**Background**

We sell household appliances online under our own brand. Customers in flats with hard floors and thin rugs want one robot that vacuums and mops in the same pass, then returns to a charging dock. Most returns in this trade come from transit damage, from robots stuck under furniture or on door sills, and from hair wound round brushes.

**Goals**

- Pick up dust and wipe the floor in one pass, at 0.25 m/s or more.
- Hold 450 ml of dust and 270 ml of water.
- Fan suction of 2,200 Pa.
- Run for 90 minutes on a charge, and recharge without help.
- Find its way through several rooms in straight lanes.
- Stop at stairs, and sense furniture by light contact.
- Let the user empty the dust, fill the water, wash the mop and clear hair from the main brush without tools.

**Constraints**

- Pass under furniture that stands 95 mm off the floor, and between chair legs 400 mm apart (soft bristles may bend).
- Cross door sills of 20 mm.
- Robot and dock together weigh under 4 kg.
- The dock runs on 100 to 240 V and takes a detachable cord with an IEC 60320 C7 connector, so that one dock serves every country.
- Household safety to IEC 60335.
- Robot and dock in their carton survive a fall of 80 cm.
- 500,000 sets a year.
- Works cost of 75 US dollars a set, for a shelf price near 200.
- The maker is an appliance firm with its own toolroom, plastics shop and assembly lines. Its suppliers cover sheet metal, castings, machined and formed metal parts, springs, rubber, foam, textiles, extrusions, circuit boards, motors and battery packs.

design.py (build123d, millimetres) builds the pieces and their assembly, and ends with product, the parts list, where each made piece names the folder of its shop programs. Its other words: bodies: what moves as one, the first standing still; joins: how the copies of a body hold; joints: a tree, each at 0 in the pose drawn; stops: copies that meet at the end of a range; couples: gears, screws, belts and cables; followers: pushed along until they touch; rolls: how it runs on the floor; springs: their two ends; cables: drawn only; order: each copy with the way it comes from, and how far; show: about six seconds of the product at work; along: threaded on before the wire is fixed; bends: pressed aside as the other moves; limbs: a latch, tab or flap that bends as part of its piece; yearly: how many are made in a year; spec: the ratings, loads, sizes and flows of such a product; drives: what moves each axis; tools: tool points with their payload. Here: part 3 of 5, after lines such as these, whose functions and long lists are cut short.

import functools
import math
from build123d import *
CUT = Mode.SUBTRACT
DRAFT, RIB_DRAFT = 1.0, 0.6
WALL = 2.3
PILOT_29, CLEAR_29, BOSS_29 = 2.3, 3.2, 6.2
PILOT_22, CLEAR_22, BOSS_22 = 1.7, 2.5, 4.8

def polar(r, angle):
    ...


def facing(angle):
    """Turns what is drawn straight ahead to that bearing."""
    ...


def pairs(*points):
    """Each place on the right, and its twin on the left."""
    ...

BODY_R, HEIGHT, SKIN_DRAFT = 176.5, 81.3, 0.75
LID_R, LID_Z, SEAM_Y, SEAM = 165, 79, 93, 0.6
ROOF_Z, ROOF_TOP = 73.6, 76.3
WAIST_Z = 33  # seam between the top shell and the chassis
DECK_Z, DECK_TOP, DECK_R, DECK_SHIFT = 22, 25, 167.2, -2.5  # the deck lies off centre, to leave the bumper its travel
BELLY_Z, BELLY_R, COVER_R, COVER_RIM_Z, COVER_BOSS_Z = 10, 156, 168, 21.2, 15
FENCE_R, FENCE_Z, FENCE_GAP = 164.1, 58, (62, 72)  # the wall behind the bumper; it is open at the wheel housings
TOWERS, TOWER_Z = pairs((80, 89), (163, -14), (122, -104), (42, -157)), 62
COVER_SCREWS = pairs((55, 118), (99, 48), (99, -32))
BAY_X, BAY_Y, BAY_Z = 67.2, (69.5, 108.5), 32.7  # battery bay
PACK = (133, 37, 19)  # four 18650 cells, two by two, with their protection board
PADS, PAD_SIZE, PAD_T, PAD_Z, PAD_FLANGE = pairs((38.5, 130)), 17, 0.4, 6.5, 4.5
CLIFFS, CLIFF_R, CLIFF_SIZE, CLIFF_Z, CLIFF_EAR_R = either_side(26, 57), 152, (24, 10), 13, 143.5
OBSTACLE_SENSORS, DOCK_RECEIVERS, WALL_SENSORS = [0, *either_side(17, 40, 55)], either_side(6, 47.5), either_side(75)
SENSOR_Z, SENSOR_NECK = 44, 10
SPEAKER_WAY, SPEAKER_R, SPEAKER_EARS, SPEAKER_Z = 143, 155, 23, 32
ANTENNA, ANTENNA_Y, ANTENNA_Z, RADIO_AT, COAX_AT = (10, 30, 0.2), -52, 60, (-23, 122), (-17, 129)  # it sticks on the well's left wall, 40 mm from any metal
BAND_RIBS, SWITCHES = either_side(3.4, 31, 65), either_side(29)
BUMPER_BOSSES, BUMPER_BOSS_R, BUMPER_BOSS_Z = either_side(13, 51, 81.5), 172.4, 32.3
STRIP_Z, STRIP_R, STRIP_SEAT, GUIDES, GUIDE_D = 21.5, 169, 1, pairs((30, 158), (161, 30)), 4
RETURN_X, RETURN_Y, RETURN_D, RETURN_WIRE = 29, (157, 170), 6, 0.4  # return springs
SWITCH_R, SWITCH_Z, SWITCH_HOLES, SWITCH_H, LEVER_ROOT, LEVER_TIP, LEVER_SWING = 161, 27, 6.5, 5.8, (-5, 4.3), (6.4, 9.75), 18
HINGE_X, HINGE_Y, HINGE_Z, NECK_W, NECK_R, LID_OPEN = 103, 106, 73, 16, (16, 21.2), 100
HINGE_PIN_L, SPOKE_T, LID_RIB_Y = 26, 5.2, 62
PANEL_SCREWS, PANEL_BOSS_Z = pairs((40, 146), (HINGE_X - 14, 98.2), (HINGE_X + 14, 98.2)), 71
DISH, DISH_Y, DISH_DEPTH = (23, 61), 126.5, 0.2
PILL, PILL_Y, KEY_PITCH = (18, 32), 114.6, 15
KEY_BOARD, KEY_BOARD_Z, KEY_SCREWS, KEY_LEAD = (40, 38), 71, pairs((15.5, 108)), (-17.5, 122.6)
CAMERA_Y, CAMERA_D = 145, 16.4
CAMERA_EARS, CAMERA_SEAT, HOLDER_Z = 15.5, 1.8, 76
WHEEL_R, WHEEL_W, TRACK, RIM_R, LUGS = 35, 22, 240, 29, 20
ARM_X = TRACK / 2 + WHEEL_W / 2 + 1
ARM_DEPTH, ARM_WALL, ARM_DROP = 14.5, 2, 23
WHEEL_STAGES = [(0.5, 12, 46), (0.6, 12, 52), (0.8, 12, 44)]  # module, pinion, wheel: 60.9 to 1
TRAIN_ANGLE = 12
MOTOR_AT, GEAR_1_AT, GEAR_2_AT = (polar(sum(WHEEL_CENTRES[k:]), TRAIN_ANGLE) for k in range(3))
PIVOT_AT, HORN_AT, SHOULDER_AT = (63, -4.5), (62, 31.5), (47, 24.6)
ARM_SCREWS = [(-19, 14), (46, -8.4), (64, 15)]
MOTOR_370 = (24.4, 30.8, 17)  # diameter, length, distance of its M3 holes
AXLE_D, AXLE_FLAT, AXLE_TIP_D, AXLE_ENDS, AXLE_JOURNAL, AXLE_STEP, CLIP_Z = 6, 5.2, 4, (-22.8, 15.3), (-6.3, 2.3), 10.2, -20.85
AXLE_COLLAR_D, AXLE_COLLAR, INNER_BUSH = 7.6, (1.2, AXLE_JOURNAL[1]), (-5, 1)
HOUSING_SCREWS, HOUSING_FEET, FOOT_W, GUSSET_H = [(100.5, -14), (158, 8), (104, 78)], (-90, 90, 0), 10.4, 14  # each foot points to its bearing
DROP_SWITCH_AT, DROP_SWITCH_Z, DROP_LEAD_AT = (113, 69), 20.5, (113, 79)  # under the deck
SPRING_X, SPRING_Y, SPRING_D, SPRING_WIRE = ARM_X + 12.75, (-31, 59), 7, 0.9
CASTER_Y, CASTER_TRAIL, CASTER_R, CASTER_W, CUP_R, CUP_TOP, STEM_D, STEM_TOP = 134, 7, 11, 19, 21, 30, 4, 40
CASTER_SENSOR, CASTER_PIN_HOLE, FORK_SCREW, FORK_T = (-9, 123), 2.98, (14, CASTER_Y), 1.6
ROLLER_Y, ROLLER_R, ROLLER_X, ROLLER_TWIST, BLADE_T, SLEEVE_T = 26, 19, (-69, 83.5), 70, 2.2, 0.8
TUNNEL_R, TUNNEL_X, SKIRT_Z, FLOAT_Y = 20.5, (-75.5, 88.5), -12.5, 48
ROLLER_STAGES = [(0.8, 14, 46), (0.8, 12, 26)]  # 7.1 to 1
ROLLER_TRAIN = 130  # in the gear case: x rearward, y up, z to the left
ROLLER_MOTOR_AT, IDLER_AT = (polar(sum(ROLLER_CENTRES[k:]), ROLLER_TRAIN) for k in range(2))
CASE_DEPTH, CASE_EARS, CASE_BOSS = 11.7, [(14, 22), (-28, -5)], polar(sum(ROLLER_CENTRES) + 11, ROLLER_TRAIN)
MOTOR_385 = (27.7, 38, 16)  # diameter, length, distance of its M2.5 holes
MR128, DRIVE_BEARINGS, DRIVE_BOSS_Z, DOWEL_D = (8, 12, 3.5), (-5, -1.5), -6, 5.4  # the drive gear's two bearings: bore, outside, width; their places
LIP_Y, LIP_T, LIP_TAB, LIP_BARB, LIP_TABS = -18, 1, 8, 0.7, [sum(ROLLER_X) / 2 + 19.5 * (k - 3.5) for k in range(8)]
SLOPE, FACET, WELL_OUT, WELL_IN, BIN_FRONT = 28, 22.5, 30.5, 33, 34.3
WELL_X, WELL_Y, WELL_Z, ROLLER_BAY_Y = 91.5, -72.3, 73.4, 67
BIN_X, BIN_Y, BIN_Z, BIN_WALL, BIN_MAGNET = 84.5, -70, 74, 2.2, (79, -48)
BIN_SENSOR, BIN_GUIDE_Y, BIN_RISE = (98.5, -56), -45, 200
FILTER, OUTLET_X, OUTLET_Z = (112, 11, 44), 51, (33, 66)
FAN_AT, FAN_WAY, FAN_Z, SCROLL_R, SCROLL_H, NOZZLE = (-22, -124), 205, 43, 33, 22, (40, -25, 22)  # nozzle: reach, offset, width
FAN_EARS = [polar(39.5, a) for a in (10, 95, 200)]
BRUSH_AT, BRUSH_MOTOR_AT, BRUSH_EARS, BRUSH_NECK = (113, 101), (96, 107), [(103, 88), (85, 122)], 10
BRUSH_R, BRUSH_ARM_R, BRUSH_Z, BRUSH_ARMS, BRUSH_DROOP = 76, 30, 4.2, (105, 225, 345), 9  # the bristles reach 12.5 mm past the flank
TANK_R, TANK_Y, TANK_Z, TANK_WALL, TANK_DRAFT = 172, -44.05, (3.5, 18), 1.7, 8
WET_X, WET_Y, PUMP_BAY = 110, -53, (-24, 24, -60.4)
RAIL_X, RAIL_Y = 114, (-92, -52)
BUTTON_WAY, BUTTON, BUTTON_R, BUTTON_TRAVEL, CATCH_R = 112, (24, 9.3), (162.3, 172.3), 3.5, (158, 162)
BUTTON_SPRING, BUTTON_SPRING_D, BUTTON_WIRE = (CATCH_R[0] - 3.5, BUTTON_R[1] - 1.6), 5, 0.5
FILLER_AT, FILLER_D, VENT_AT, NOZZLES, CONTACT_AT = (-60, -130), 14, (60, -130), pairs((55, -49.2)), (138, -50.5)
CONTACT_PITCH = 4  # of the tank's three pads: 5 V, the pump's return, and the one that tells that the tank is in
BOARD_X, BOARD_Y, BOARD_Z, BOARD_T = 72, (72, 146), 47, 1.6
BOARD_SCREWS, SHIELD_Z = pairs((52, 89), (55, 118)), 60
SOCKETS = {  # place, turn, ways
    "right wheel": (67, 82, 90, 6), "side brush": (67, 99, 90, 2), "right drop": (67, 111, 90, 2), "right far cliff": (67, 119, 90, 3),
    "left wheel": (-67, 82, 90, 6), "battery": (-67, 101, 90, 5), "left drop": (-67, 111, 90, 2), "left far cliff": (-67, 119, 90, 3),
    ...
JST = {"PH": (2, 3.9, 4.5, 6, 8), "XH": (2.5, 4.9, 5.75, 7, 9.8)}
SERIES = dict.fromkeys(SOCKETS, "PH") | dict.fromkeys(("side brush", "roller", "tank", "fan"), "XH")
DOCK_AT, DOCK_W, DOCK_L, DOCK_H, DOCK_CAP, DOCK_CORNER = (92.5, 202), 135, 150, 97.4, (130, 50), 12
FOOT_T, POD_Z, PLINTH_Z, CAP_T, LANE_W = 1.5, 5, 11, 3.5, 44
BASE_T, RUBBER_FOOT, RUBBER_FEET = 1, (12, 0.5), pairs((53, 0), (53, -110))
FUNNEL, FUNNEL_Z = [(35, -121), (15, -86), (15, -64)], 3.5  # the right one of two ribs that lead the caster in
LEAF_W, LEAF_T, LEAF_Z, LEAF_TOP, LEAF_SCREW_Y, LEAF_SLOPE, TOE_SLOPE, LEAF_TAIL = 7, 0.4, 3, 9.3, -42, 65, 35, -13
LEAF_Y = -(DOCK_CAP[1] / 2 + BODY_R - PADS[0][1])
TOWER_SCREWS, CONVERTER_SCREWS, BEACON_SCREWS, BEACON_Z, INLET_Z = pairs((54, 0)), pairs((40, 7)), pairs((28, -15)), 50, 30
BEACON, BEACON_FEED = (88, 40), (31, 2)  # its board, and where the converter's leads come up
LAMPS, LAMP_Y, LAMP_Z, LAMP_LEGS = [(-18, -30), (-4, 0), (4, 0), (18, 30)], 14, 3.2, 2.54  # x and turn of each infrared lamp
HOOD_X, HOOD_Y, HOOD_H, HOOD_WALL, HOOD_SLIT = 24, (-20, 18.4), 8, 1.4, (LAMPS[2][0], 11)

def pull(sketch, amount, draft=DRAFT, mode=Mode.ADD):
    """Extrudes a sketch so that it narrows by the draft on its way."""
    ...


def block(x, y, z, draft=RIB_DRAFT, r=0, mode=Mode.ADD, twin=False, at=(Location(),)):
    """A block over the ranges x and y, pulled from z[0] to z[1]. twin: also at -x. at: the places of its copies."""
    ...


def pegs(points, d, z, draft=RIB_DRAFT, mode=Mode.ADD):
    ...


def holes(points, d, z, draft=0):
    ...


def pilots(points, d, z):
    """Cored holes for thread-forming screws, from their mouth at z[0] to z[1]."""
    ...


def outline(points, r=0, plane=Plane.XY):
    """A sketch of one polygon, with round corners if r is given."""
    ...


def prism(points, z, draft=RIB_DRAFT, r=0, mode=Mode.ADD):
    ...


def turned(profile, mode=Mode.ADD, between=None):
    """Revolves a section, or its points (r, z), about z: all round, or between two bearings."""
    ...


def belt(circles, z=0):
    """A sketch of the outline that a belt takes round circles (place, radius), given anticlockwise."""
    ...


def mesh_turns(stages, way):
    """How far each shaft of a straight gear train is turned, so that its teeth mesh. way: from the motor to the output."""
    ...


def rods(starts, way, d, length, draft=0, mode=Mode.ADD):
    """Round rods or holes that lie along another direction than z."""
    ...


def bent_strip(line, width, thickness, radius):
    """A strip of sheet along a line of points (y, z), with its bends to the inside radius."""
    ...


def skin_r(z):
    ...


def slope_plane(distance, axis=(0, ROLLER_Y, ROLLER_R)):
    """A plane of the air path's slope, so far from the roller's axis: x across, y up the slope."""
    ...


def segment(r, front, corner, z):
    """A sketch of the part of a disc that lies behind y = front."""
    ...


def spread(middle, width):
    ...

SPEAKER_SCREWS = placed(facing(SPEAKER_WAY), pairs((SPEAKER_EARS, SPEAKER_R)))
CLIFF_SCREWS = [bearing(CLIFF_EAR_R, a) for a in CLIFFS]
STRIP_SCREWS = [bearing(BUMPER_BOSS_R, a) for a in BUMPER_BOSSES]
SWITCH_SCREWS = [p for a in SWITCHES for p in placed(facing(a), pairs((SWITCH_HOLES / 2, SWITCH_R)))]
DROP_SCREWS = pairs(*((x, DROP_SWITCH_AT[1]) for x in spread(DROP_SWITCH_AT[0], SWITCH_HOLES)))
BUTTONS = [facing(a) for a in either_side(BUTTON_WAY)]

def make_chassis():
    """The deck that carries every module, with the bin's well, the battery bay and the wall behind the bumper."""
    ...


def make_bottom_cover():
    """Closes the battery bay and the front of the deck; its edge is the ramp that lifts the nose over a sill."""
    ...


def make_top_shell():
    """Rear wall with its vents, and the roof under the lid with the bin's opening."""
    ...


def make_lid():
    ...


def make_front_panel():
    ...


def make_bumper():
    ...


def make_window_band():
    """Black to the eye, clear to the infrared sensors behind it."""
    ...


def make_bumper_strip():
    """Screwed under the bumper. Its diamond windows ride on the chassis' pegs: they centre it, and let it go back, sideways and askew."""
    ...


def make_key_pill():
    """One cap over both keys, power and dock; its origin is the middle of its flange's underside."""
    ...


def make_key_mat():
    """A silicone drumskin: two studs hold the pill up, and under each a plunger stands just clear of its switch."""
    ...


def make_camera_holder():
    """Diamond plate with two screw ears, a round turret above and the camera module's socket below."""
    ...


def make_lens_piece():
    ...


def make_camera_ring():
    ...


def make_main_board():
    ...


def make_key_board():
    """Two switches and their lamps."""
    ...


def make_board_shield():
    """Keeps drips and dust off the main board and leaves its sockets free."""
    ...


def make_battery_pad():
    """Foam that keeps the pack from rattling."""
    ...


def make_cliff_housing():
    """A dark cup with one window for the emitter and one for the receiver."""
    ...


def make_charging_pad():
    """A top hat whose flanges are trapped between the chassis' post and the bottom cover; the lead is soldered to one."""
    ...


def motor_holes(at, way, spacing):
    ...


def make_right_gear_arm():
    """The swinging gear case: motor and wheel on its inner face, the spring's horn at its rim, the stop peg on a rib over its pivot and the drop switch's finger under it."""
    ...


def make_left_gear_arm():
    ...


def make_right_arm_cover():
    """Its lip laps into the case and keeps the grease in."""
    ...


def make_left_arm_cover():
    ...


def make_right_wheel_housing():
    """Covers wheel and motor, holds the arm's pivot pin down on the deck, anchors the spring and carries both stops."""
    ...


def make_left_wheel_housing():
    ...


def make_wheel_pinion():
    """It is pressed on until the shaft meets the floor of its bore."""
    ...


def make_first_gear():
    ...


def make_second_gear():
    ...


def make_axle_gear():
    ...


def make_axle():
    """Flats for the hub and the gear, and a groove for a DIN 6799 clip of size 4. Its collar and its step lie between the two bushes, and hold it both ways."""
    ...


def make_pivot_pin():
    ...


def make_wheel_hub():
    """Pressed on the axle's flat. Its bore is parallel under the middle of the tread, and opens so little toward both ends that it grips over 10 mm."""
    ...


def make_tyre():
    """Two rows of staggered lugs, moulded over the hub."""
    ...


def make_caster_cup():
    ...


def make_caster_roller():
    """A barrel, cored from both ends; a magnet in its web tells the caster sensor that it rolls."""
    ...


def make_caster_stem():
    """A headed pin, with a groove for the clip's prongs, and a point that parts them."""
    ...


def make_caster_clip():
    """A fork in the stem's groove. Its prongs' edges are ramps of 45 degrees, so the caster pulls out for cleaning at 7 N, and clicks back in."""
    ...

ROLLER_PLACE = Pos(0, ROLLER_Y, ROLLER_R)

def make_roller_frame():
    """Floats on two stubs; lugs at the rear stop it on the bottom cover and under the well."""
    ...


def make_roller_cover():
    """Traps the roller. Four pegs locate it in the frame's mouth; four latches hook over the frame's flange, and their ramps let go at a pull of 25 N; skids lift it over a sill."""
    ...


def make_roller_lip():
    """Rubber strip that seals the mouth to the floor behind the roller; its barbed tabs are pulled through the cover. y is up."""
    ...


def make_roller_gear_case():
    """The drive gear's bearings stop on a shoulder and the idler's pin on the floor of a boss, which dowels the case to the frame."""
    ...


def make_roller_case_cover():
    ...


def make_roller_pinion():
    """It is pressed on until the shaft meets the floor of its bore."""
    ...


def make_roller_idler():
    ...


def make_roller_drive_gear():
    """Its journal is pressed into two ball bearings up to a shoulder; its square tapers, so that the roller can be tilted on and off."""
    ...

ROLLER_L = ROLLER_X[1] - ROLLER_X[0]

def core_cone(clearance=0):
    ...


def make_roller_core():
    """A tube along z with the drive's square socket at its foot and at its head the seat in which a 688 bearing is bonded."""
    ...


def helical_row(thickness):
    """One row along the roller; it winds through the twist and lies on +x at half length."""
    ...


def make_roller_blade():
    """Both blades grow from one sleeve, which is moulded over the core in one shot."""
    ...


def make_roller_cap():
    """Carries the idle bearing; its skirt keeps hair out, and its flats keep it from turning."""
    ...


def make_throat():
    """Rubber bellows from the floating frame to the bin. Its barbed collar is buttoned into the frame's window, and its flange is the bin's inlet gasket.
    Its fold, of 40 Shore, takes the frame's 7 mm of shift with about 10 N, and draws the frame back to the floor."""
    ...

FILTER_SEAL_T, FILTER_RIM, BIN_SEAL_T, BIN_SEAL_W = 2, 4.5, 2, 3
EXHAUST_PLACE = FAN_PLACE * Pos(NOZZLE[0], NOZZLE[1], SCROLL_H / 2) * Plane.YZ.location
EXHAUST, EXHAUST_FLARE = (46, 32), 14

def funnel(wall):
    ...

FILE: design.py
def make_exhaust_duct():
    """Rubber funnel from the fan's nozzle to the vents, along z."""
    with BuildPart() as duct:
        add(funnel(1.6))
        add(funnel(0), mode=CUT)
        add(EXHAUST_PLACE.inverse() * pegs([(0, 0)], 2 * (skin_r(WAIST_Z) - WALL - 0.1), (WAIST_Z, ROOF_Z), SKIN_DRAFT, Mode.PRIVATE), mode=Mode.INTERSECT)
    return duct.part


def make_exhaust_foam():
    """Open-cell muffler."""
    with BuildPart() as foam:
        block(spread(0, EXHAUST[0] - 2.6), spread(0, EXHAUST[1] - 2.6), (0, 8), 0, r=2)
    return foam.part


# Water tank and mop

TANK_FLOOR, TANK_TOP = TANK_Z[0] + TANK_WALL, TANK_Z[1] + TANK_WALL
BUTTON_Z = TANK_Z[1] - 0.2 - BUTTON[1] / 2
STRAINER_X, PUMP_AT, PUMP_INLET, PUMP_OUTLET = -17, (6.7, -54, TANK_FLOOR), (2, 7), (4.8, 11)  # the barbs' y and z on the pump


def button_windows():
    sill, half = BUTTON_Z - BUTTON[1] / 2 - 0.2, BUTTON[0] / 2 + 0.15
    window = outline([(-half, sill), (half, sill), (half + 0.2, sill + 16), (-half - 0.2, sill + 16)], 4, Plane.XZ.offset(-TANK_R - 2))
    return extrude([face for place in BUTTONS for face in (place * window).faces()], 7, mode=Mode.PRIVATE)


def make_tank_tray():
    """The water lies in the middle; a dry channel along the front holds the pump, and dry wings hold the latches."""
    walls = (TANK_FLOOR, TANK_Z[1])
    with BuildPart() as tray:
        pull(segment(TANK_R, TANK_Y, 8, TANK_Z[1]), TANK_Z[0] - TANK_Z[1], TANK_DRAFT)
        fillet(tray.edges().group_by(Axis.Z)[0], 2.5)
        shell = tray.part
        with BuildPart(mode=CUT) as room:
            pull(segment(TANK_R - TANK_WALL, TANK_Y - TANK_WALL, 8 - TANK_WALL, TANK_Z[1]), TANK_FLOOR - TANK_Z[1], TANK_DRAFT)
            fillet(room.edges().group_by(Axis.Z)[0], 1)
        # Partitions, posts and the buttons' guides
        left, right, back = PUMP_BAY
        with BuildPart():
            block((WET_X, WET_X + 1.8), (-140, WET_Y), walls, twin=True)
            block((right, WET_X + 1), (WET_Y - 1.8, WET_Y), walls, twin=True)
            block((right, right + 1.8), (back - 1, WET_Y), walls, twin=True)
            block((left - 1.8, right + 1.8), (back - 1.8, back), walls)
            block((PUMP_AT[0] - 13.7, PUMP_AT[0] - 12.2), (back - 1, PUMP_AT[1]), (TANK_FLOOR, TANK_FLOOR + 5))
            pegs(pairs((30, -105), (75, -90), (20, -145)), 2.8, walls)
            block((BUTTON[0] / 2 + 0.2, BUTTON[0] / 2 + 1.8), (CATCH_R[0] - 1, TANK_R), walls, twin=True, at=BUTTONS)
            block((5, 6.4), (CATCH_R[0], TANK_R), (TANK_FLOOR, BUTTON_Z - BUTTON[1] / 2 - 0.2), twin=True, at=BUTTONS)
            block(spread(0, 8), (CATCH_R[0] - 5.5, CATCH_R[0] - 3.45), (TANK_FLOOR, BUTTON_Z + 2.2), at=BUTTONS)
            block((2.8, 4.2), (CATCH_R[0] - 5, CATCH_R[0]), (TANK_FLOOR, BUTTON_Z + 1), twin=True, at=BUTTONS)
            pegs(NOZZLES, 4.4, (TANK_FLOOR, TANK_FLOOR + 4))
            add(shell, mode=Mode.INTERSECT)
        # The hoses are glued into sockets over the outlets
        holes(NOZZLES, 1.2, (TANK_Z[0], TANK_FLOOR + 1))
        holes(NOZZLES, 2.1, (TANK_FLOOR + 1, TANK_FLOOR + 4))
        block(spread(STRAINER_X, 7.9), (back - 3, back + 1), (TANK_FLOOR + 1, TANK_Z[1]), -RIB_DRAFT, mode=CUT)
        block((RAIL_X - 1, RAIL_X + 7), (TANK_Y - 4, TANK_Y + 1), (TANK_Z[1] - 3, TANK_Z[1]), 0, mode=CUT, twin=True)
        add(button_windows(), mode=CUT)
    return tray.part


def make_tank_top():
    """Welded on the tray; the chassis' rails run in its slits."""
    z = (TANK_Z[1], TANK_TOP)
    with BuildPart() as top:
        pull(segment(TANK_R, TANK_Y, 8, z[0]), TANK_WALL, 0)
        turned([(TANK_R - 1.6, TANK_TOP), (TANK_R - 0.1, TANK_TOP), (TANK_R - 0.2, DECK_Z - 0.3), (TANK_R - 1.5, DECK_Z - 0.3)], between=(118, 242))
        turned([(TANK_R - 3.2, z[0]), (TANK_R - 2.05, z[0]), (TANK_R - 2.3, z[0] - 1.5), (TANK_R - 3.1, z[0] - 1.5)], between=(143, 217))
        block((WET_X - 1.4, WET_X - 0.1), (-122, WET_Y - 4), (z[0], z[0] - 1.5), 0, twin=True)
        block((30, WET_X - 4), (WET_Y - 3.2, WET_Y - 1.9), (z[0], z[0] - 1.5), 0, twin=True)
        pegs([FILLER_AT], FILLER_D + 3, (z[0], z[0] - 1.3), 0)
        holes([FILLER_AT], FILLER_D, (z[0] - 2, TANK_TOP))
        holes([VENT_AT], 2.5, z)
        block((RAIL_X - 0.5, RAIL_X + 2.3), (RAIL_Y[0] - 1, TANK_Y + 1), z, 0, mode=CUT, twin=True)
        block(spread(0, 4.5), (CATCH_R[0] - BUTTON_TRAVEL - 0.03, CATCH_R[1] + 0.03), z, 0, mode=CUT, at=BUTTONS)
        block(spread(CONTACT_AT[0], 14), spread(CONTACT_AT[1], 6), z, 0, mode=CUT)
    return top.part


def make_tank_plug():
    with BuildPart() as plug:
        turned([(0, 1.5), (10, 1.5), (10, 0), (FILLER_D / 2 + 0.3, 0), (FILLER_D / 2 + 0.3, -3.6), (FILLER_D / 2 - 0.6, -5), (5, -5), (5, -0.5), (0, -0.5)])
        block(spread(0, 8), (8, 17), (0, 1.5), 0, r=3)
    return plug.part


def make_tank_button():
    """Pressed inward along -z, it draws its catch from behind the chassis' lug."""
    back, face = BUTTON_R
    with BuildPart() as button:
        block(spread(0, BUTTON[0]), spread(0, BUTTON[1]), (back, face), r=4)
        fillet(button.edges().group_by(Axis.Z)[-1], 1)
        block(spread(0, BUTTON[0] - 3), spread(0, BUTTON[1] - 3), (back, face - 1.6), r=2.5, mode=CUT)
        block(spread(0, 4), (BUTTON[1] / 2 - 1.45, BUTTON[1] / 2 - 0.02), (back, CATCH_R[1]), 0)
        block(spread(0, 4), (BUTTON[1] / 2 - 1.5, DECK_Z - 0.3 - BUTTON_Z), CATCH_R[::-1])
        pegs([(0, 0)], 3.6, (face - 1.6, face - 4.6), 5)
    return button.part


MOP_T, TAPE_T = 4, 0.9


def make_mop_pad():
    """Cut 0.5 mm thicker than the room under the tank, so that its pile presses on the floor; its back is the loop side for the tapes."""
    with BuildPart() as pad:
        pull(segment(TANK_R - 4, TANK_Y - 2, 10, 0), MOP_T, 0)
    return pad.part


# Dock

def dock_plan(size, z, inset=0):
    with BuildSketch(Plane.XY.offset(z)) as plan:
        RectangleRounded(size[0] - 2 * inset, size[1] - 2 * inset, DOCK_CORNER - inset)
    return plan.sketch


LEAF_X = PADS[0][0]
LEAF_SCREWS, LEAF_WIRES, WIRE_HOLE = pairs((LEAF_X, LEAF_SCREW_Y)), pairs((LEAF_X, LEAF_TAIL - 1)), 2


def dock_hollows(plinth, pods, mode):
    """The rooms under the plinth and under the pods, up to these heights."""
    pull(dock_plan(DOCK_CAP, 0, 1.8), plinth, 10, mode)
    block(spread(LEAF_X, 11), (LEAF_Y - 13.5, 6 - DOCK_CAP[1] / 2), (0, pods), DRAFT, r=1, mode=mode, twin=True)


def make_dock_foot():
    """The plate on which the robot parks, with a lane for the caster, a pod for each contact and the tower's plinth."""
    rear = DOCK_CAP[1] / 2
    with BuildPart() as foot:
        block(spread(0, DOCK_W), (rear - DOCK_L, rear), (0, FOOT_T), 0, r=DOCK_CORNER + 2)
        block(spread(0, LANE_W), (rear - DOCK_L - 1, -rear - 1), (FOOT_T - 0.4, FOOT_T), 0, mode=CUT)
        for side in (1, -1):
            prism([(side * x, y) for x, y in FUNNEL + [(x + 1.6, y) for x, y in FUNNEL[::-1]]], (FOOT_T - 0.4, FUNNEL_Z))
        pull(dock_plan(DOCK_CAP, FOOT_T, 0.2), PLINTH_Z - FOOT_T, 10)
        block(spread(LEAF_X, 15), (LEAF_Y - 15.5, -rear + 4), (FOOT_T, POD_Z), 15, r=3, twin=True)
        dock_hollows(PLINTH_Z - 2, POD_Z - 1.3, CUT)
        # Bosses and ways for the leads
        pegs(LEAF_SCREWS, 6.4, (POD_Z, PLINTH_Z), 6)
        pegs(LEAF_SCREWS, 6, (POD_Z - 1.3, LEAF_Z + LEAF_T), 0)
        pilots(LEAF_SCREWS, PILOT_22, (LEAF_Z, PLINTH_Z - 1))
        block(spread(LEAF_X, LEAF_W + 1.4), (LEAF_Y - 11.5, LEAF_Y + 10), (POD_Z - 1.5, POD_Z), 0, mode=CUT, twin=True)
        pegs(TOWER_SCREWS, BOSS_29, (PLINTH_Z - 2, BASE_T))
        pilots(TOWER_SCREWS, PILOT_29, (PLINTH_Z, 2))
        holes(LEAF_WIRES, WIRE_HOLE, (PLINTH_Z - 2, PLINTH_Z))
    return foot.part


def make_dock_base():
    """Welded into the foot, it shuts the contacts, their screws and their leads off from the floor."""
    with BuildPart() as base:
        dock_hollows(BASE_T, BASE_T, Mode.ADD)
    return base.part


TOWER_TOP = DOCK_H - RUBBER_FOOT[1] - CAP_T


def inlet_cut_out():
    """The panel cut-out of an IEC 60320 C8 inlet."""
    with BuildPart() as opening:
        with BuildSketch(Plane.YZ.offset(DOCK_CAP[0] / 2 - 6)):
            with Locations((0, INLET_Z)):
                RectangleRounded(20, 11.5, 2)
        extrude(amount=8)
    return opening.part


def make_dock_tower():
    """Black, but clear to the beacon's infrared light."""
    floor = PLINTH_Z + 2.2
    with BuildPart() as tower:
        pull(dock_plan(DOCK_CAP, TOWER_TOP, 0.25), PLINTH_Z - TOWER_TOP)
        pull(dock_plan(DOCK_CAP, TOWER_TOP, 2.45), floor - TOWER_TOP, mode=CUT)
        # Bosses
        for points, top in ((CONVERTER_SCREWS, floor + 6), (BEACON_SCREWS, BEACON_Z)):
            pegs(points, BOSS_22 + 0.4, (floor, top))
            pilots(points, PILOT_22, (top, max(top - 9, floor)))
        holes(TOWER_SCREWS, CLEAR_29, (PLINTH_Z, floor))
        holes(LEAF_WIRES, WIRE_HOLE, (PLINTH_Z, floor))
        add(inlet_cut_out(), mode=CUT)
    return tower.part


def make_dock_cap():
    with BuildPart() as cap:
        pull(dock_plan(DOCK_CAP, TOWER_TOP), CAP_T)
        fillet(cap.edges().group_by(Axis.Z)[-1], 0.8)
        pull(dock_plan(DOCK_CAP, TOWER_TOP, 2.6), -2.5, 3)
        pull(dock_plan(DOCK_CAP, TOWER_TOP - 2.5, 4), CAP_T + 0.3, mode=CUT)
    return cap.part


def make_beacon():
    with BuildPart() as board:
        block(spread(0, BEACON[0]), spread(0, BEACON[1]), (0, BOARD_T), 0)
        holes(BEACON_SCREWS, CLEAR_22, (0, BOARD_T))
    return board.part


def make_beacon_hood():
    """Opaque. The bar at the end of its septum cuts each inner lamp's beam off at the dock's centre line, so that the left and the right code meet there;
    the outer lamps shine to the sides."""
    (front, rear), z, wall = HOOD_Y, (HOOD_H - HOOD_WALL, 0), HOOD_WALL
    ear = BEACON_SCREWS[0]
    with BuildPart() as hood:
        block(spread(0, 2 * HOOD_X), HOOD_Y, (z[0], HOOD_H), 0)
        block(spread(0, 2 * HOOD_X), (rear - wall, rear), z)
        block(spread(0, wall), (front + 0.5, rear - 0.5), z)
        block(spread(0, 2 * HOOD_SLIT[0]), (front, front + wall), z)
        block((HOOD_SLIT[1], HOOD_SLIT[1] + wall), (front, rear - 0.5), z, twin=True)
        block((HOOD_SLIT[1] + 0.5, HOOD_X - 0.5), (front, front + wall), z, twin=True)
        block((HOOD_X - wall, HOOD_X), (front, ear[1] + 3.5), z, -RIB_DRAFT, twin=True)
        block((HOOD_X - 0.5, ear[0] + 3.5), (front + 1, ear[1] + 3), (0, wall), 0, twin=True)
        holes(BEACON_SCREWS, CLEAR_22, (0, wall))
    return hood.part


LEAF_BEND_R, LEAF_CROWN, LEAF_TOE = 1, 7, 8


def leaf_line():
    """The middle of the contact leaf as points (y, z), from its tail to its toe."""
    low, high = LEAF_Z + LEAF_T / 2, LEAF_TOP - LEAF_T / 2
    run = (high - low) / math.tan(math.radians(LEAF_SLOPE))
    rise, fall = spread(LEAF_Y, LEAF_CROWN)[::-1]
    return [(LEAF_TAIL, low), (rise + run, low), (rise, high), (fall, high), tuple(Vector(fall, high) - Vector(*polar(LEAF_TOE, TOE_SLOPE)))[:2]]


def make_dock_contact():
    """A leaf spring, free until the robot docks: its pad then rides up the toe and presses the crown down by 1.7 mm, with 0.85 N."""
    with BuildPart() as leaf:
        bent_strip(leaf_line(), LEAF_W, LEAF_T, LEAF_BEND_R)
        holes([(0, LEAF_SCREW_Y)], CLEAR_22, (0, POD_Z))
    return leaf.part


# Bought parts, to their catalogue sizes

def make_screw(d, length, tapping=True):
    """Pan head with a cross recess: thread-forming, or ISO 7045."""
    head_d, head_h = ({2: (3.8, 1.66), 2.2: (4.2, 1.83), 2.9: (5.5, 2.4)} if tapping else {2: (4, 1.6), 2.5: (5, 2.1), 3: (5.6, 2.4)})[d]
    tip_r, tip_h = (0.1 * d, 0.8 * d) if tapping else (0.38 * d, 0.12 * d)
    with BuildPart() as screw:
        turned([(0, -length), (tip_r, -length), (d / 2, tip_h - length), (d / 2, 0), (head_d / 2, 0), (head_d / 2, 0.55 * head_h), (0.33 * head_d, head_h), (0, head_h)])
        block(spread(0, d), spread(0, 0.2 * d), (head_h, 0.45 * head_h), 0, mode=CUT, at=[Location(), Rot(0, 0, 90)])
    return screw.part

def make_pin(d, length):
    with BuildPart() as pin:
        pegs([(0, 0)], d, (0, length), 0)
        chamfer(pin.edges().filter_by(GeomType.CIRCLE), d / 10)
    return pin.part


def make_ring(bore, d, length):
    with BuildPart() as ring:
        pegs([(0, 0)], d, (0, length), 0)
        holes([(0, 0)], bore, (0, length))
    return ring.part


def make_bush(bore, d, length):
    with BuildPart() as bush:
        add(make_ring(bore, d, length))
        chamfer(bush.edges().filter_by(GeomType.CIRCLE), 0.3)
    return bush.part


def make_return_spring():
    return make_ring(RETURN_D - 2 * RETURN_WIRE, RETURN_D, RETURN_Y[1] - RETURN_Y[0])


def make_wheel_spring():
    return make_ring(SPRING_D - 2 * SPRING_WIRE, SPRING_D, SPRING_Y[1] - SPRING_Y[0])


def make_button_spring():
    return make_ring(BUTTON_SPRING_D - 2 * BUTTON_WIRE, BUTTON_SPRING_D, BUTTON_SPRING[1] - BUTTON_SPRING[0])


def make_disc(d, height):
    with BuildPart() as disc:
        pegs([(0, 0)], d, (0, height), 0)
    return disc.part


def make_clip(groove, d, thickness):
    with BuildPart() as clip:
        pegs([(0, 0)], d, (0, thickness), 0)
        holes([(0, 0)], groove, (0, thickness))
        prism([(0, -0.42 * groove), (d, -0.6 * groove), (d, 0.6 * groove), (0, 0.42 * groove)], (0, thickness), 0, mode=CUT)
    return clip.part


def make_o_ring(bore, cord):
    with BuildPart() as ring:
        Torus((bore + cord) / 2, cord / 2)
    return ring.part


def make_motor(size, thread, boss, shaft):
    """The can of a brushed motor; its face lies on z = 0."""
    d, length, spacing = size
    with BuildPart() as motor:
        pegs([(0, 0)], d, (0, -length), 0)
        fillet(motor.edges().filter_by(GeomType.CIRCLE), 1)
        pegs([(0, 0)], boss, (0, 1.7), 0)
        holes([(0, 0)], shaft + 0.1, (-length, 2))
        holes(motor_holes((0, 0), 0, spacing), thread, (0, -4))
    return motor.part


def make_knurled(d, z, knurl):
    """A pin or a motor's shaft, with a straight knurl over part of its length."""
    with BuildPart() as shaft:
        pegs([(0, 0)], d, z, 0)
        chamfer(shaft.edges().filter_by(GeomType.CIRCLE), d / 10)
        block((d / 4, d / 2 + 0.04), spread(0, d / 12), knurl, 0, at=[Rot(0, 0, 30 * k) for k in range(12)])
    return shaft.part


def make_encoder_board():
    """Two Hall switches on a round board, soldered to the motor's terminals. They stand 75 degrees apart: a period and a quarter of the magnet's six pole pairs."""
    with BuildPart() as board:
        pegs([(0, 0)], 22, (0, -1.2), 0)
        holes([(0, 0)], 4, (0, -2))
        block((6, 8), spread(0, 3), (-1.2, -2.6), 0, at=[Rot(0, 0, 180), Rot(0, 0, 255)])
    return board.part


def make_brush_gearmotor():
    """A flat spur gearbox under the deck, with its motor standing up through it; its output end is bevelled, and lies over the bottom cover's ramp."""
    low = DECK_Z - 7
    with BuildPart() as unit:
        pegs([BRUSH_AT], 20, (DECK_Z, DECK_Z - 3.5), 0)
        pegs([BRUSH_AT], 20, (DECK_Z - 3.5, low - 0.5), 50)
        pegs([BRUSH_MOTOR_AT], 26.4, (DECK_Z, low), 0)
        for ear in BRUSH_EARS:
            pull(belt([(ear, 3), (BRUSH_MOTOR_AT, 8)], DECK_Z), -2, 0)
        holes(BRUSH_EARS, 4.8, (low, DECK_Z - 2))
        pegs([BRUSH_MOTOR_AT], 24.4, (DECK_Z, DECK_Z + 19), 0)
        pegs([BRUSH_AT], BRUSH_NECK, (low, BELLY_Z + 0.2), 0)
        holes([BRUSH_AT], 7.2, (BELLY_Z, DECK_Z - 2))
        holes(BRUSH_EARS, CLEAR_22, (low, DECK_Z))
    return unit.part


def make_brush_output():
    with BuildPart() as shaft:
        pegs([(0, 0)], 7, (BRUSH_Z + 5, DECK_Z - 2.1), 0)
        block(spread(0, 5), spread(0, 5), (BRUSH_Z + 2.9, BRUSH_Z + 5), 0, r=0.5)
        holes([(0, 0)], 2, (0, BRUSH_Z + 9))
    return shaft.part


def make_tuft():
    """A bundle of nylon bristles, drawn as the floor bends it. Free, it runs straight on at its droop, and would end 3 mm lower."""
    bend = BRUSH_ARM_R + BRUSH_Z / math.tan(math.radians(BRUSH_DROOP))
    with BuildPart() as tuft:
        side = [(16, BRUSH_Z), (BRUSH_ARM_R, BRUSH_Z), (bend, 0), (BRUSH_R, 0), (BRUSH_R, 1.1), (bend + 0.3, 2), (BRUSH_ARM_R + 0.3, BRUSH_Z + 2.4), (16, BRUSH_Z + 2.4)]
        extrude(outline(side, plane=Plane.XZ), 4, both=True)
        prism([(15, -1.52), (BRUSH_ARM_R + 1, -1.52), (BRUSH_R, -3.2), (BRUSH_R, 3.2), (BRUSH_ARM_R + 1, 1.52), (15, 1.52)], (0, 9), 0, mode=Mode.INTERSECT)
    return tuft.part


def make_bristle_row():
    with BuildPart() as row:
        add(helical_row(3.2))
        add(core_cone(2 * SLEEVE_T), mode=CUT)
    return row.part


def make_blower():
    """Scroll with the inlet below, the nozzle on +x, and the motor with its driver on top."""
    reach, side, width = NOZZLE
    with BuildPart() as blower:
        for wall, mode in ((0, Mode.ADD), (1.6, CUT)):
            pegs([(0, -3)], 2 * (SCROLL_R - wall), (wall, SCROLL_H - wall), 0, mode)
            block((0, reach), spread(side, width - 2 * wall - 0.02), (wall, SCROLL_H - wall), 0, mode=mode)
            if not wall:
                for ear in FAN_EARS:
                    pull(belt([(ear, 5), (tuple(Vector(*ear) * 0.6)[:2], 7)], 1.5), 2, 0)
        pegs([(0, 0)], 44, (SCROLL_H, SCROLL_H + 2), 0)
        pegs([(0, 0)], 27, (SCROLL_H + 2, SCROLL_H + 6), 0)
        holes([(0, 0)], 28, (0, 2))
        holes([(0, 0)], 3.1, (SCROLL_H - 2, SCROLL_H + 5))
        holes(FAN_EARS, 6, (0, 4))
    return blower.part


def make_impeller():
    with BuildPart() as impeller:
        pegs([(0, 0)], 52, (SCROLL_H - 4, SCROLL_H - 2.6), 0)
        with BuildSketch(Plane.XY.offset(3.2)):
            with PolarLocations(18.5, 9):
                Rectangle(19, 1.2, -50)
        extrude(amount=SCROLL_H - 7.2)
        pegs([(0, 0)], 3, (SCROLL_H - 3, SCROLL_H + 4.9), 0)
        turned([(0, 10), (3, 10), (8, SCROLL_H - 4), (0, SCROLL_H - 4)])
    return impeller.part


def make_grommet():
    with BuildPart() as grommet:
        turned([(1.55, 0), (4, 0), (4, 1.5), (3, 1.5), (3, 3.5), (4, 3.5), (4, 5), (1.55, 5)])
    return grommet.part


def make_filter():
    """Pleated polyester in a wedge-shaped frame; the air leaves it at z = 0."""
    width, depth, height = FILTER
    with BuildPart() as cassette:
        extrude(outline([(0, 0), (0, -depth), (height, -depth - 1.2), (height, 0)], plane=Plane.YZ), width / 2, both=True)
        block(spread(0, width - 2 * FILTER_RIM), (FILTER_RIM, height - FILTER_RIM), (0, -depth - 2), 0, mode=CUT)
        folds = [((k - 13) * (width - 5) / 26, 1 - depth + k % 2 * (depth - 3.6)) for k in range(27)]
        extrude(outline(folds + [(x, z + 1.6) for x, z in folds[::-1]], plane=Plane.XZ.offset(-2)), 2 * 2 - height)
    return cassette.part


def make_pack():
    length, width, height = PACK
    with BuildPart() as pack:
        with BuildSketch(Plane.YZ):
            RectangleRounded(width, height, 8.5, align=(Align.CENTER, Align.MIN))
        extrude(amount=length / 2, both=True)
    return pack.part


def make_wall_module(eyes, eye_d):
    """An infrared module whose neck slides into a notch of the wall behind the bumper."""
    z = (0, FENCE_Z - SENSOR_Z)
    with BuildPart() as module:
        block(spread(0, SENSOR_NECK + 3), (-3.1, -1.25), z, 0)
        block(spread(0, SENSOR_NECK), (-1.25, 1.15), z, 0)
        block(spread(0, SENSOR_NECK + 3), (1.15, 3), z, 0)
        rods([(x, 3, z[1] / 2) for x in eyes], (0, 1, 0), eye_d, 1.2, 25)
    return module.part


def make_cliff_sensor():
    height = DECK_Z - CLIFF_Z
    with BuildPart() as sensor:
        block(spread(0, CLIFF_SIZE[0] - 2.85), spread(0, CLIFF_SIZE[1] - 2.85), (-1.5, -2.7), 0, r=0.8)
        pegs(pairs((5, 0)), 4.4, (-2.7, 1.2 - height), 0)
    return sensor.part


def make_magnet_sensor():
    """Its TO-92 chip hangs under the board. The caster's magnet gives it 0.8 mT, and the bin's 1.1 mT."""
    with BuildPart() as board:
        block((-3.5, 12), spread(0, 7), (0, 1.2), 0, r=1)
        block((6.5, 10.5), spread(0, 1.6), (0, -4.9), 0)
        holes([(0, 0)], CLEAR_22, (0, 2))
    return board.part


def make_switch():
    with BuildPart() as switch:
        block(spread(0, 12.8), (-1.6, 4), spread(0, SWITCH_H), 0)
        holes(pairs((SWITCH_HOLES / 2, 0)), 2.05, spread(0, SWITCH_H))
        for side in (1, -1):
            pegs([LEVER_ROOT], 2.4, (side * 2.1, side * SWITCH_H / 2), 0)
    return switch.part


def make_switch_lever():
    with BuildPart() as lever:
        pull(belt([(LEVER_ROOT, 0.25), (LEVER_TIP, 0.2)], -2), 4, 0)
        pegs([LEVER_TIP], 2, (-2, 2), 0)
    return lever.part


def make_key_switch():
    with BuildPart() as switch:
        block(spread(0, 5.2), spread(0, 5.2), (0, 1), 0)
        pegs([(0, 0)], 2, (1, 1.55), 0)
    return switch.part


def make_camera():
    with BuildPart() as camera:
        block(spread(0, 8.5), spread(0, 8.5), (-5, -2), 0)
        pegs([(0, 0)], 7, (-2, 3), 0)
        turned([(0, 3), (2.1, 3), (2.1, 4.4), (1.2, 4.9), (0, 5)])
    return camera.part


def make_socket(ways, series="PH"):
    """A JST header with its keyed plug."""
    pitch, ends, depth, height, top = JST[series]
    width = pitch * (ways - 1) + ends
    with BuildPart() as socket:
        block(spread(0, width), spread(0, depth), (0, height), 0)
        block(spread(0, width - 0.4), spread(0, depth - 0.9), (height, top), 0)
        block(spread(0, width - 4.4), (depth / 2 - 0.55, depth), (2.5, height), 0, mode=CUT)
    return socket.part


def make_antenna():
    """A printed foil with its coaxial lead soldered to the middle."""
    with BuildPart() as foil:
        block(spread(0, ANTENNA[0]), spread(0, ANTENNA[1]), (0, ANTENNA[2]), 0, r=1)
        block(spread(0, 2.4), spread(0, 5), (ANTENNA[2], 1.6), 0, r=1)
    return foil.part


def make_speaker():
    with BuildPart() as box:
        block(spread(0, 2 * SPEAKER_EARS + 6), spread(0, 7), (0, 1.8), 0, r=3)
        block(spread(0, 36), spread(0, 16), (-5, 29), 0, r=2)
        rods([(0, 8, 13)], (0, -1, 0), 27, 2, 60, CUT)
        holes(pairs((SPEAKER_EARS, 0)), CLEAR_22, (0, 2))
    return box.part


def make_spring_pins():
    """Three sprung pins: the pump's two leads, and one that tells that the tank is in."""
    with BuildPart() as pins:
        block(spread(0, 28), spread(0, 6), (3, 5), 0, r=2.5)
        block(spread(0, 14), spread(0, 6), (-2.3, 3), 0)
        pegs([(0, 0), *pairs((CONTACT_PITCH, 0))], 2, (-2.3, TANK_TOP + 0.8 - DECK_TOP), 12)
        holes(pairs((11, 0)), CLEAR_22, (3, 5))
    return pins.part


def make_pad_plate():
    """Its flange lies on the tank, and the sprung pins ride up its bevel."""
    with BuildPart() as plate:
        block(spread(0, 13.9), spread(0, 5.9), (-TANK_WALL - 1, 0), 0)
        block(spread(0, 18), spread(0, 10), (0, 0.8), 60)
    return plate.part


def make_pump():
    with BuildPart() as pump:
        block((-12, 0), spread(0, 12), (0, 12.4), 0, r=1)
        rods([(0, 0, 5.8)], (1, 0, 0), 11.6, 17)
        rods([(-12, *PUMP_INLET), (-12, *PUMP_OUTLET)], (-1, 0, 0), 1.6, 2)
        rods([(0, *PUMP_OUTLET)], (1, 0, 0), 1.6, 2)
    return pump.part


def make_strainer():
    """A hood with a check valve, which draws through a mesh in its foot, 0.8 mm over the floor; the partition's notch and the tank's top squeeze its silicone block by a tenth."""
    height = TANK_Z[1] - TANK_FLOOR - 1
    with BuildPart() as strainer:
        block(spread(0, 9.2), spread(0, 2), (-0.4, height + 1), 0)
        for side in (1, -1):
            block(spread(0, 12), (side * 0.9, side * 1.7), (0, height), 0)
        block(spread(0, 10), (-11.7, -1.5), (-0.2, PUMP_INLET[1] + 1), 5, r=1.5)
        rods([(0, 1.7, PUMP_INLET[1] - 1)], (0, 1, 0), 1.6, 1.2)
        holes([(0, -6.6)], 7.6, (-0.2, PUMP_INLET[1] - 0.4), 20)
        rods([(0, -6.6, PUMP_INLET[1] - 1)], (0, 1, 0), 0.9, 10, mode=CUT)
    return strainer.part


def make_tape():
    with BuildPart() as tape:
        block(spread(0, 180), spread(0, 20), (0, TAPE_T), 0)
    return tape.part


def make_converter():
    with BuildPart() as unit:
        block(spread(0, 86), spread(0, 8), (0, 1.6), 0, r=3)
        block(spread(0, 70), spread(0, 26), (-3, 22), 0, r=2)
        holes(pairs((CONVERTER_SCREWS[0][0], 0)), CLEAR_22, (0, 2))
    return unit.part


def make_lamp():
    """An infrared diode of 5 mm that shines along -y, on legs that are bent down to the board."""
    with BuildPart() as lamp:
        rods([(0, -2, LAMP_Z)], (0, -1, 0), 5.8, 1)
        rods([(0, -3, LAMP_Z)], (0, -1, 0), 5, 7.6)
        fillet(lamp.edges().sort_by(Axis.Y)[0], 2.4)
        for y, z in (((-2.5, 0.25), spread(LAMP_Z, 0.5)), (spread(0, 0.5), (0, LAMP_Z))):
            block(spread(LAMP_LEGS / 2, 0.5), y, z, 0, twin=True)
    return lamp.part


def make_rubber_foot():
    with BuildPart() as foot:
        pegs([(0, 0)], RUBBER_FOOT[0], (0, -RUBBER_FOOT[1]), 60)
    return foot.part


def make_inlet():
    """IEC 60320 C8 for a panel of 2.2 mm, along z; a barb on each side snaps behind the wall."""
    with BuildPart() as inlet:
        block(spread(0, 23), spread(0, 14), (0, 1.4), 0, r=3)
        block(spread(0, 19.9), spread(0, 11.4), (0, -15), 0, r=2)
        for side in (1, -1):
            extrude(outline([(side * 9, -2.5), (side * 10.6, -2.5), (side * 9.9, -8), (side * 9, -8)], plane=Plane.XZ), 2.5, both=True)
            block((side * 8.5, side * 9.1), spread(0, 6), (-1, -12), 0, mode=CUT)
        holes(pairs((4.1, 0)), 8.4, (1.4, -12))
    return inlet.part


def make_mains_plug():
    """A flat two-pin plug, CEE 7/16, lying on the floor; its pins point along +x."""
    with BuildPart() as plug:
        prism([(0, -5), (14, -8), (20, -17.5), (38, -17.5), (38, 17.5), (20, 17.5), (14, 8), (0, 5)], (0, 13.7), 0, r=2)
        rods([(38, y, 6.85) for y in (9.5, -9.5)], (1, 0, 0), 4, 19)
    return plug.part


def make_cord_plug():
    """IEC 60320 C7, along z."""
    with BuildPart() as plug:
        pegs(pairs((4.1, 0)), 8.3, (-10, 1.4), 0)
        block(spread(0, 19), spread(0, 10.5), (1.4, 18), 4, r=4)
        pegs([(0, 0)], 7.5, (18, 30), 3)
    return plug.part


# Where the pieces lie. Foam, rubber and the mop are drawn at their free size, a little into what squeezes them

UP = Rot(180, 0, 0)  # a screw that goes in from below
ALONG_X = Plane.YZ.location
SIDES = (1, -1)
ARMS = {side: Plane((side * ARM_X, 0, WHEEL_R), (0, 1, 0), (side, 0, 0)).location for side in SIDES}
WHEEL_TURNS, ROLLER_TURNS = mesh_turns(WHEEL_STAGES, 180 + TRAIN_ANGLE), mesh_turns(ROLLER_STAGES, 180 + ROLLER_TRAIN)
CASE = Plane((TUNNEL_X[0], ROLLER_Y, ROLLER_R), (0, -1, 0), (-1, 0, 0)).location
ROLLER = CASE * Rot(0, 0, ROLLER_TURNS[2]) * UP * Pos(0, 0, ROLLER_X[0] - TUNNEL_X[0])
CASTER = Pos(0, CASTER_Y)
CASTER_AXLE = CASTER * Pos(0, -CASTER_TRAIL, CASTER_R) * ALONG_X
SWITCH_PLACES = [facing(a) * Pos(0, SWITCH_R, SWITCH_Z + SWITCH_H / 2) * Rot(0, 180 * (a < 0), 0) for a in SWITCHES]
DROP_PLACES = [Plane((side * DROP_SWITCH_AT[0], DROP_SWITCH_AT[1], DROP_SWITCH_Z - SWITCH_H / 2), (side, 0, 0), (0, 0, -side)).location for side in SIDES]
CAMERA = Pos(0, CAMERA_Y, HOLDER_Z)
ANTENNA_PLACE = Pos(-WELL_X - 2.8 + (ANTENNA_Z - DECK_TOP) * math.tan(math.radians(RIB_DRAFT)), ANTENNA_Y, ANTENNA_Z) * Rot(0, RIB_DRAFT - 90, 0)
FLAP_PLACE = slope_plane(BIN_FRONT + BIN_WALL).location
DOCK = Pos(*DOCK_AT, RUBBER_FOOT[1])
BEACON_TOP = DOCK * Pos(0, 0, BEACON_Z + BOARD_T)
INLET = DOCK * Pos(DOCK_CAP[0] / 2 - 0.25 - (TOWER_TOP - INLET_Z - 7) * math.tan(math.radians(DRAFT)), 0, INLET_Z) * ALONG_X
HANK = (-31, 199, 84, 53)  # the detachable cord lies coiled beside the dock: middle, length and width of its loops
MAINS_PLUG, CORD_PLUG = Pos(HANK[0] - 26, HANK[1]), Pos(HANK[0] - 68, HANK[1] - HANK[3] / 2, 5.25) * ALONG_X
BUTTON_PLACES = [place * Plane((0, 0, BUTTON_Z), (-1, 0, 0), (0, 1, 0)).location for place in BUTTONS]
GASKET_Z, BOARD_TOP = sum(OUTLET_Z) / 2, BOARD_Z + BOARD_T


def on_arms(points=((0, 0),), z=0, turn=0):
    """The places of a piece in the right wheel module, then in the left one."""
    return [ARMS[side] * Pos(x, side * y, z) * Rot(0, 0, side * turn) for side in SIDES for x, y in points]


def at(points, z, way=Location()):
    return [Pos(*p, z) * way for p in points]


def in_wall(angles):
    return [facing(a) * Pos(0, FENCE_R, SENSOR_Z) for a in angles]


def sockets(count, series="PH"):
    """The battery's socket hangs under the board; all others stand on it."""
    return [Pos(x, y, BOARD_Z) * Rot(0, 0, turn) * UP if name == "battery" else Pos(x, y, BOARD_TOP) * Rot(0, 0, turn)
            for name, (x, y, turn, ways) in SOCKETS.items() if (ways, SERIES[name]) == (count, series)]


if __name__ == "__main__":
    long_screw, short_screw, board_screw = make_screw(2.9, 9.5), make_screw(2.2, 6.5), make_screw(2.9, 13)
    copies = lambda piece, places: [place * piece for place in places]
    assembly = Compound(children=[
        Location() * make_chassis(),  # Chassis-1
        Location() * make_bottom_cover(),  # Bottom cover-1
        Location() * make_top_shell(),  # Top shell-1
        Location() * make_lid(),  # Lid-1
        Location() * make_front_panel(),  # Front panel-1
        *copies(make_knurled(3, (0, HINGE_PIN_L), spread(HINGE_PIN_L / 2, 8)), at([(x - HINGE_PIN_L / 2, HINGE_Y) for x in (HINGE_X, -HINGE_X)], HINGE_Z, ALONG_X)),  # Hinge pin
        *copies(long_screw, at(TOWERS, TOWER_Z - 2.5, UP)),  # Shell screw
        *copies(long_screw, at(COVER_SCREWS, COVER_BOSS_Z - 2, UP)),  # Cover screw
        *copies(short_screw, at(PANEL_SCREWS, PANEL_BOSS_Z - 2, UP)),  # Panel screw

        Location() * make_bumper(),  # Bumper-1
        Location() * make_window_band(),  # Window band-1
        Location() * make_bumper_strip(),  # Bumper strip-1
        *copies(short_screw, at(STRIP_SCREWS, STRIP_Z + STRIP_SEAT, UP)),  # Strip screw
        *copies(make_return_spring(), at(pairs((RETURN_X, RETURN_Y[0])), BUMPER_BOSS_Z, Rot(-90, 0, 0))),  # Return spring
        *copies(make_switch(), SWITCH_PLACES),  # Bumper switch
        *copies(make_switch_lever(), SWITCH_PLACES),  # Switch lever
        *copies(make_switch(), DROP_PLACES),  # Drop switch
        *copies(make_switch_lever(), DROP_PLACES),  # Drop lever
        *copies(make_screw(2, 10), at(SWITCH_SCREWS, SWITCH_Z + SWITCH_H) + at(DROP_SCREWS, DROP_SWITCH_Z - SWITCH_H, UP)),  # Switch screw
        *copies(make_wall_module((-3, 3), 4), in_wall(OBSTACLE_SENSORS)),  # Obstacle sensor
        *copies(make_wall_module((0,), 6), in_wall(DOCK_RECEIVERS)),  # Dock receiver
        *copies(make_wall_module((-3.5, 3.5), 5), in_wall(WALL_SENSORS)),  # Wall sensor
        *copies(make_cliff_housing(), [facing(a) * Pos(0, CLIFF_R, DECK_Z) for a in CLIFFS]),  # Cliff housing
        *copies(make_cliff_sensor(), [facing(a) * Pos(0, CLIFF_R, DECK_Z) for a in CLIFFS]),  # Cliff sensor
        *copies(short_screw, at(CLIFF_SCREWS, DECK_Z - 2, UP)),  # Cliff screw

        Pos(0, PILL_Y, LID_Z - 1.3) * make_key_pill(),  # Key pill-1
        Pos(0, PILL_Y, KEY_BOARD_Z + BOARD_T) * make_key_mat(),  # Key mat-1
        Pos(0, PILL_Y, KEY_BOARD_Z) * make_key_board(),  # Key board-1
        *copies(make_key_switch(), at([(0, y) for y in spread(PILL_Y, KEY_PITCH)], KEY_BOARD_Z + BOARD_T)),  # Key switch
        *copies(short_screw, at(KEY_SCREWS, KEY_BOARD_Z, UP)),  # Key screw
        CAMERA * make_camera_holder(),  # Camera holder-1
        CAMERA * make_camera(),  # Camera-1
        CAMERA * Pos(0, 0, 1.5) * make_o_ring(16, 3.5),  # Camera seal-1
        Pos(0, CAMERA_Y, HEIGHT - DISH_DEPTH - 2) * make_lens_piece(),  # Lens piece-1
        Pos(0, CAMERA_Y, HEIGHT - DISH_DEPTH - 0.5) * make_camera_ring(),  # Camera ring-1
        *copies(short_screw, at(pairs((CAMERA_EARS, CAMERA_Y)), HOLDER_Z - 3.5, UP)),  # Camera screw

        Pos(0, 0, BOARD_Z) * make_main_board(),  # Main board-1
        Location() * make_board_shield(),  # Board shield-1
        *copies(board_screw, at(BOARD_SCREWS, BOARD_TOP + 1.5)),  # Board screw
        *copies(make_socket(2), sockets(2)),  # Two-way socket
        *copies(make_socket(3), sockets(3)),  # Three-way socket
        *copies(make_socket(4), sockets(4)),  # Four-way socket
        *copies(make_socket(5), sockets(5)),  # Five-way socket
        *copies(make_socket(6), sockets(6)),  # Six-way socket
        *copies(make_socket(8), sockets(8)),  # Eight-way socket
        *copies(make_socket(9), sockets(9)),  # Nine-way socket
        *copies(make_socket(2, "XH"), sockets(2, "XH")),  # Brush socket
        *copies(make_socket(3, "XH"), sockets(3, "XH")),  # Pump socket
        *copies(make_socket(4, "XH"), sockets(4, "XH")),  # Fan socket
        ANTENNA_PLACE * make_antenna(),  # Antenna-1
        Pos(0, sum(BAY_Y) / 2, BELLY_Z + WALL) * make_pack(),  # Battery-1
        Pos(0, sum(BAY_Y) / 2, BELLY_Z + WALL + PACK[2]) * make_battery_pad(),  # Battery pad-1
        *copies(make_charging_pad(), at(PADS, PAD_Z)),  # Charging pad
        facing(SPEAKER_WAY) * Pos(0, SPEAKER_R, SPEAKER_Z) * make_speaker(),  # Speaker-1
        *copies(short_screw, at(SPEAKER_SCREWS, SPEAKER_Z + 1.8)),  # Speaker screw
        *copies(make_magnet_sensor(), [Pos(*CASTER_SENSOR, CUP_TOP + 8), Pos(*BIN_SENSOR, DECK_TOP + 6) * Rot(0, 0, 90)]),  # Magnet sensor
        *copies(short_screw, [Pos(*CASTER_SENSOR, CUP_TOP + 9.2), Pos(*BIN_SENSOR, DECK_TOP + 7.2)]),  # Sensor screw

        Location() * make_right_wheel_housing(),  # Right wheel housing-1
        Location() * make_left_wheel_housing(),  # Left wheel housing-1
        *copies(long_screw, at(pairs(*HOUSING_SCREWS), DECK_TOP + 3)),  # Housing screw
        ARMS[1] * make_right_gear_arm(),  # Right gear arm-1
        ARMS[-1] * make_left_gear_arm(),  # Left gear arm-1
        ARMS[1] * make_right_arm_cover(),  # Right arm cover-1
        ARMS[-1] * make_left_arm_cover(),  # Left arm cover-1
        *copies(make_screw(2.2, 9.5), on_arms(ARM_SCREWS, ARM_DEPTH + ARM_WALL)),  # Arm screw
        *copies(make_pivot_pin(), on_arms([PIVOT_AT])),  # Pivot pin
        *copies(make_motor(MOTOR_370, 3, 6.4, 2), on_arms([MOTOR_AT], 0, TRAIN_ANGLE)),  # Wheel motor
        *copies(make_knurled(2, (-34.8, 9.5), (4.5, 8.8)), on_arms([MOTOR_AT])),  # Wheel motor shaft
        *copies(make_screw(3, 5, False), on_arms(motor_holes(MOTOR_AT, TRAIN_ANGLE, MOTOR_370[2]), ARM_WALL)),  # Wheel motor screw
        *copies(make_encoder_board(), on_arms([MOTOR_AT], -MOTOR_370[1])),  # Encoder board
        *copies(make_ring(2.05, 10, 2), on_arms([MOTOR_AT], -34.4)),  # Encoder magnet
        *copies(make_wheel_pinion(), on_arms([MOTOR_AT], 0, WHEEL_TURNS[0])),  # Wheel pinion
        *copies(make_first_gear(), on_arms([GEAR_1_AT], 0, WHEEL_TURNS[1])),  # First gear
        *copies(make_second_gear(), on_arms([GEAR_2_AT], 0, WHEEL_TURNS[2])),  # Second gear
        *copies(make_axle_gear(), on_arms(turn=WHEEL_TURNS[3])),  # Axle gear
        *copies(make_pin(2, 14), on_arms([GEAR_1_AT], 2)),  # First gear pin
        *copies(make_pin(3, 18), on_arms([GEAR_2_AT], -2)),  # Second gear pin
        *copies(make_axle(), on_arms(turn=WHEEL_TURNS[3])),  # Axle

        *copies(make_bush(AXLE_D + 0.05, 9, 6), on_arms(z=INNER_BUSH[0])),  # Inner bush
        *copies(make_bush(AXLE_TIP_D + 0.05, 7, 5), on_arms(z=AXLE_STEP + 0.3)),  # Outer bush
        *copies(make_wheel_hub(), on_arms(turn=WHEEL_TURNS[3])),  # Wheel hub
        *copies(make_tyre(), on_arms(turn=WHEEL_TURNS[3])),  # Tyre
        *copies(make_clip(4, 9, 0.7), on_arms(z=CLIP_Z + 0.03)),  # Axle clip
        *copies(make_wheel_spring(), at(pairs((SPRING_X, SPRING_Y[0])), WHEEL_R + HORN_AT[1], Rot(-90, 0, 0))),  # Wheel spring

        CASTER * make_caster_cup(),  # Caster cup-1
        CASTER * make_caster_stem(),  # Caster stem-1
        CASTER * Pos(0, 0, STEM_TOP) * make_caster_clip(),  # Caster clip-1
        Pos(*FORK_SCREW, STEM_TOP + FORK_T) * short_screw,  # Clip screw-1
        CASTER_AXLE * make_caster_roller(),  # Caster roller-1
        CASTER_AXLE * make_knurled(3, (-13, 13), (9.8, 12.6)),  # Caster pin-1
        CASTER_AXLE * Pos(5.25, 0, -0.6) * make_disc(4, 4),  # Caster magnet-1

        ROLLER_PLACE * make_roller_frame(),  # Roller frame-1
        ROLLER_PLACE * make_roller_cover(),  # Roller cover-1
        ROLLER_PLACE * Pos(0, LIP_Y) * Rot(90, 0, 0) * make_roller_lip(),  # Roller lip-1
        CASE * make_roller_gear_case(),  # Roller gear case-1
        CASE * make_roller_case_cover(),  # Roller case cover-1
        *copies(make_screw(2.2, 19), [CASE * p for p in at(CASE_EARS, CASE_DEPTH + 1.8)]),  # Case screw
        CASE * Pos(*CASE_BOSS, CASE_DEPTH + 1.8) * short_screw,  # Case cover screw-1
        CASE * Pos(*ROLLER_MOTOR_AT) * Rot(0, 0, ROLLER_TRAIN) * make_motor(MOTOR_385, 2.5, 10, 2.3),  # Roller motor-1
        CASE * Pos(*ROLLER_MOTOR_AT) * make_knurled(2.3, (-MOTOR_385[1], 10.3), (5, 9.8)),  # Roller motor shaft-1
        *copies(make_screw(2.5, 5, False), [CASE * p for p in at(motor_holes(ROLLER_MOTOR_AT, ROLLER_TRAIN, MOTOR_385[2]), 2)]),  # Roller motor screw
        CASE * Pos(*ROLLER_MOTOR_AT) * Rot(0, 0, ROLLER_TURNS[0]) * make_roller_pinion(),  # Roller pinion-1
        CASE * Pos(*IDLER_AT) * Rot(0, 0, ROLLER_TURNS[1]) * make_roller_idler(),  # Roller idler-1
        CASE * Pos(*IDLER_AT, -2) * make_pin(3, 16),  # Idler pin-1
        CASE * Rot(0, 0, ROLLER_TURNS[2]) * make_roller_drive_gear(),  # Roller drive gear-1
        *copies(make_ring(MR128[1] - 1.5, *MR128[1:]), [CASE * Pos(0, 0, z) for z in DRIVE_BEARINGS]),  # Drive bearing outer ring
        *copies(make_ring(MR128[0], MR128[1] - 1.7, MR128[2]), [CASE * Pos(0, 0, z) for z in DRIVE_BEARINGS]),  # Drive bearing inner ring
        ROLLER * make_roller_core(),  # Roller core-1
        ROLLER * make_roller_blade(),  # Roller blade-1
        *copies(make_bristle_row(), [ROLLER * Rot(0, 0, a) for a in (90, 270)]),  # Bristle row
        ROLLER * Pos(0, 0, ROLLER_L - 5) * make_ring(10.8, 16, 5),  # Roller bearing outer ring-1
        ROLLER * Pos(0, 0, ROLLER_L - 5) * make_ring(8, 10.6, 5),  # Roller bearing inner ring-1
        ROLLER_PLACE * Pos(ROLLER_X[1] + 0.8, 0, 0) * ALONG_X * make_roller_cap(),  # Roller cap-1
        slope_plane(0).location * make_throat(),  # Throat-1

        Location() * make_brush_gearmotor(),  # Brush gearmotor-1
        Pos(*BRUSH_AT) * make_brush_output(),  # Brush output-1
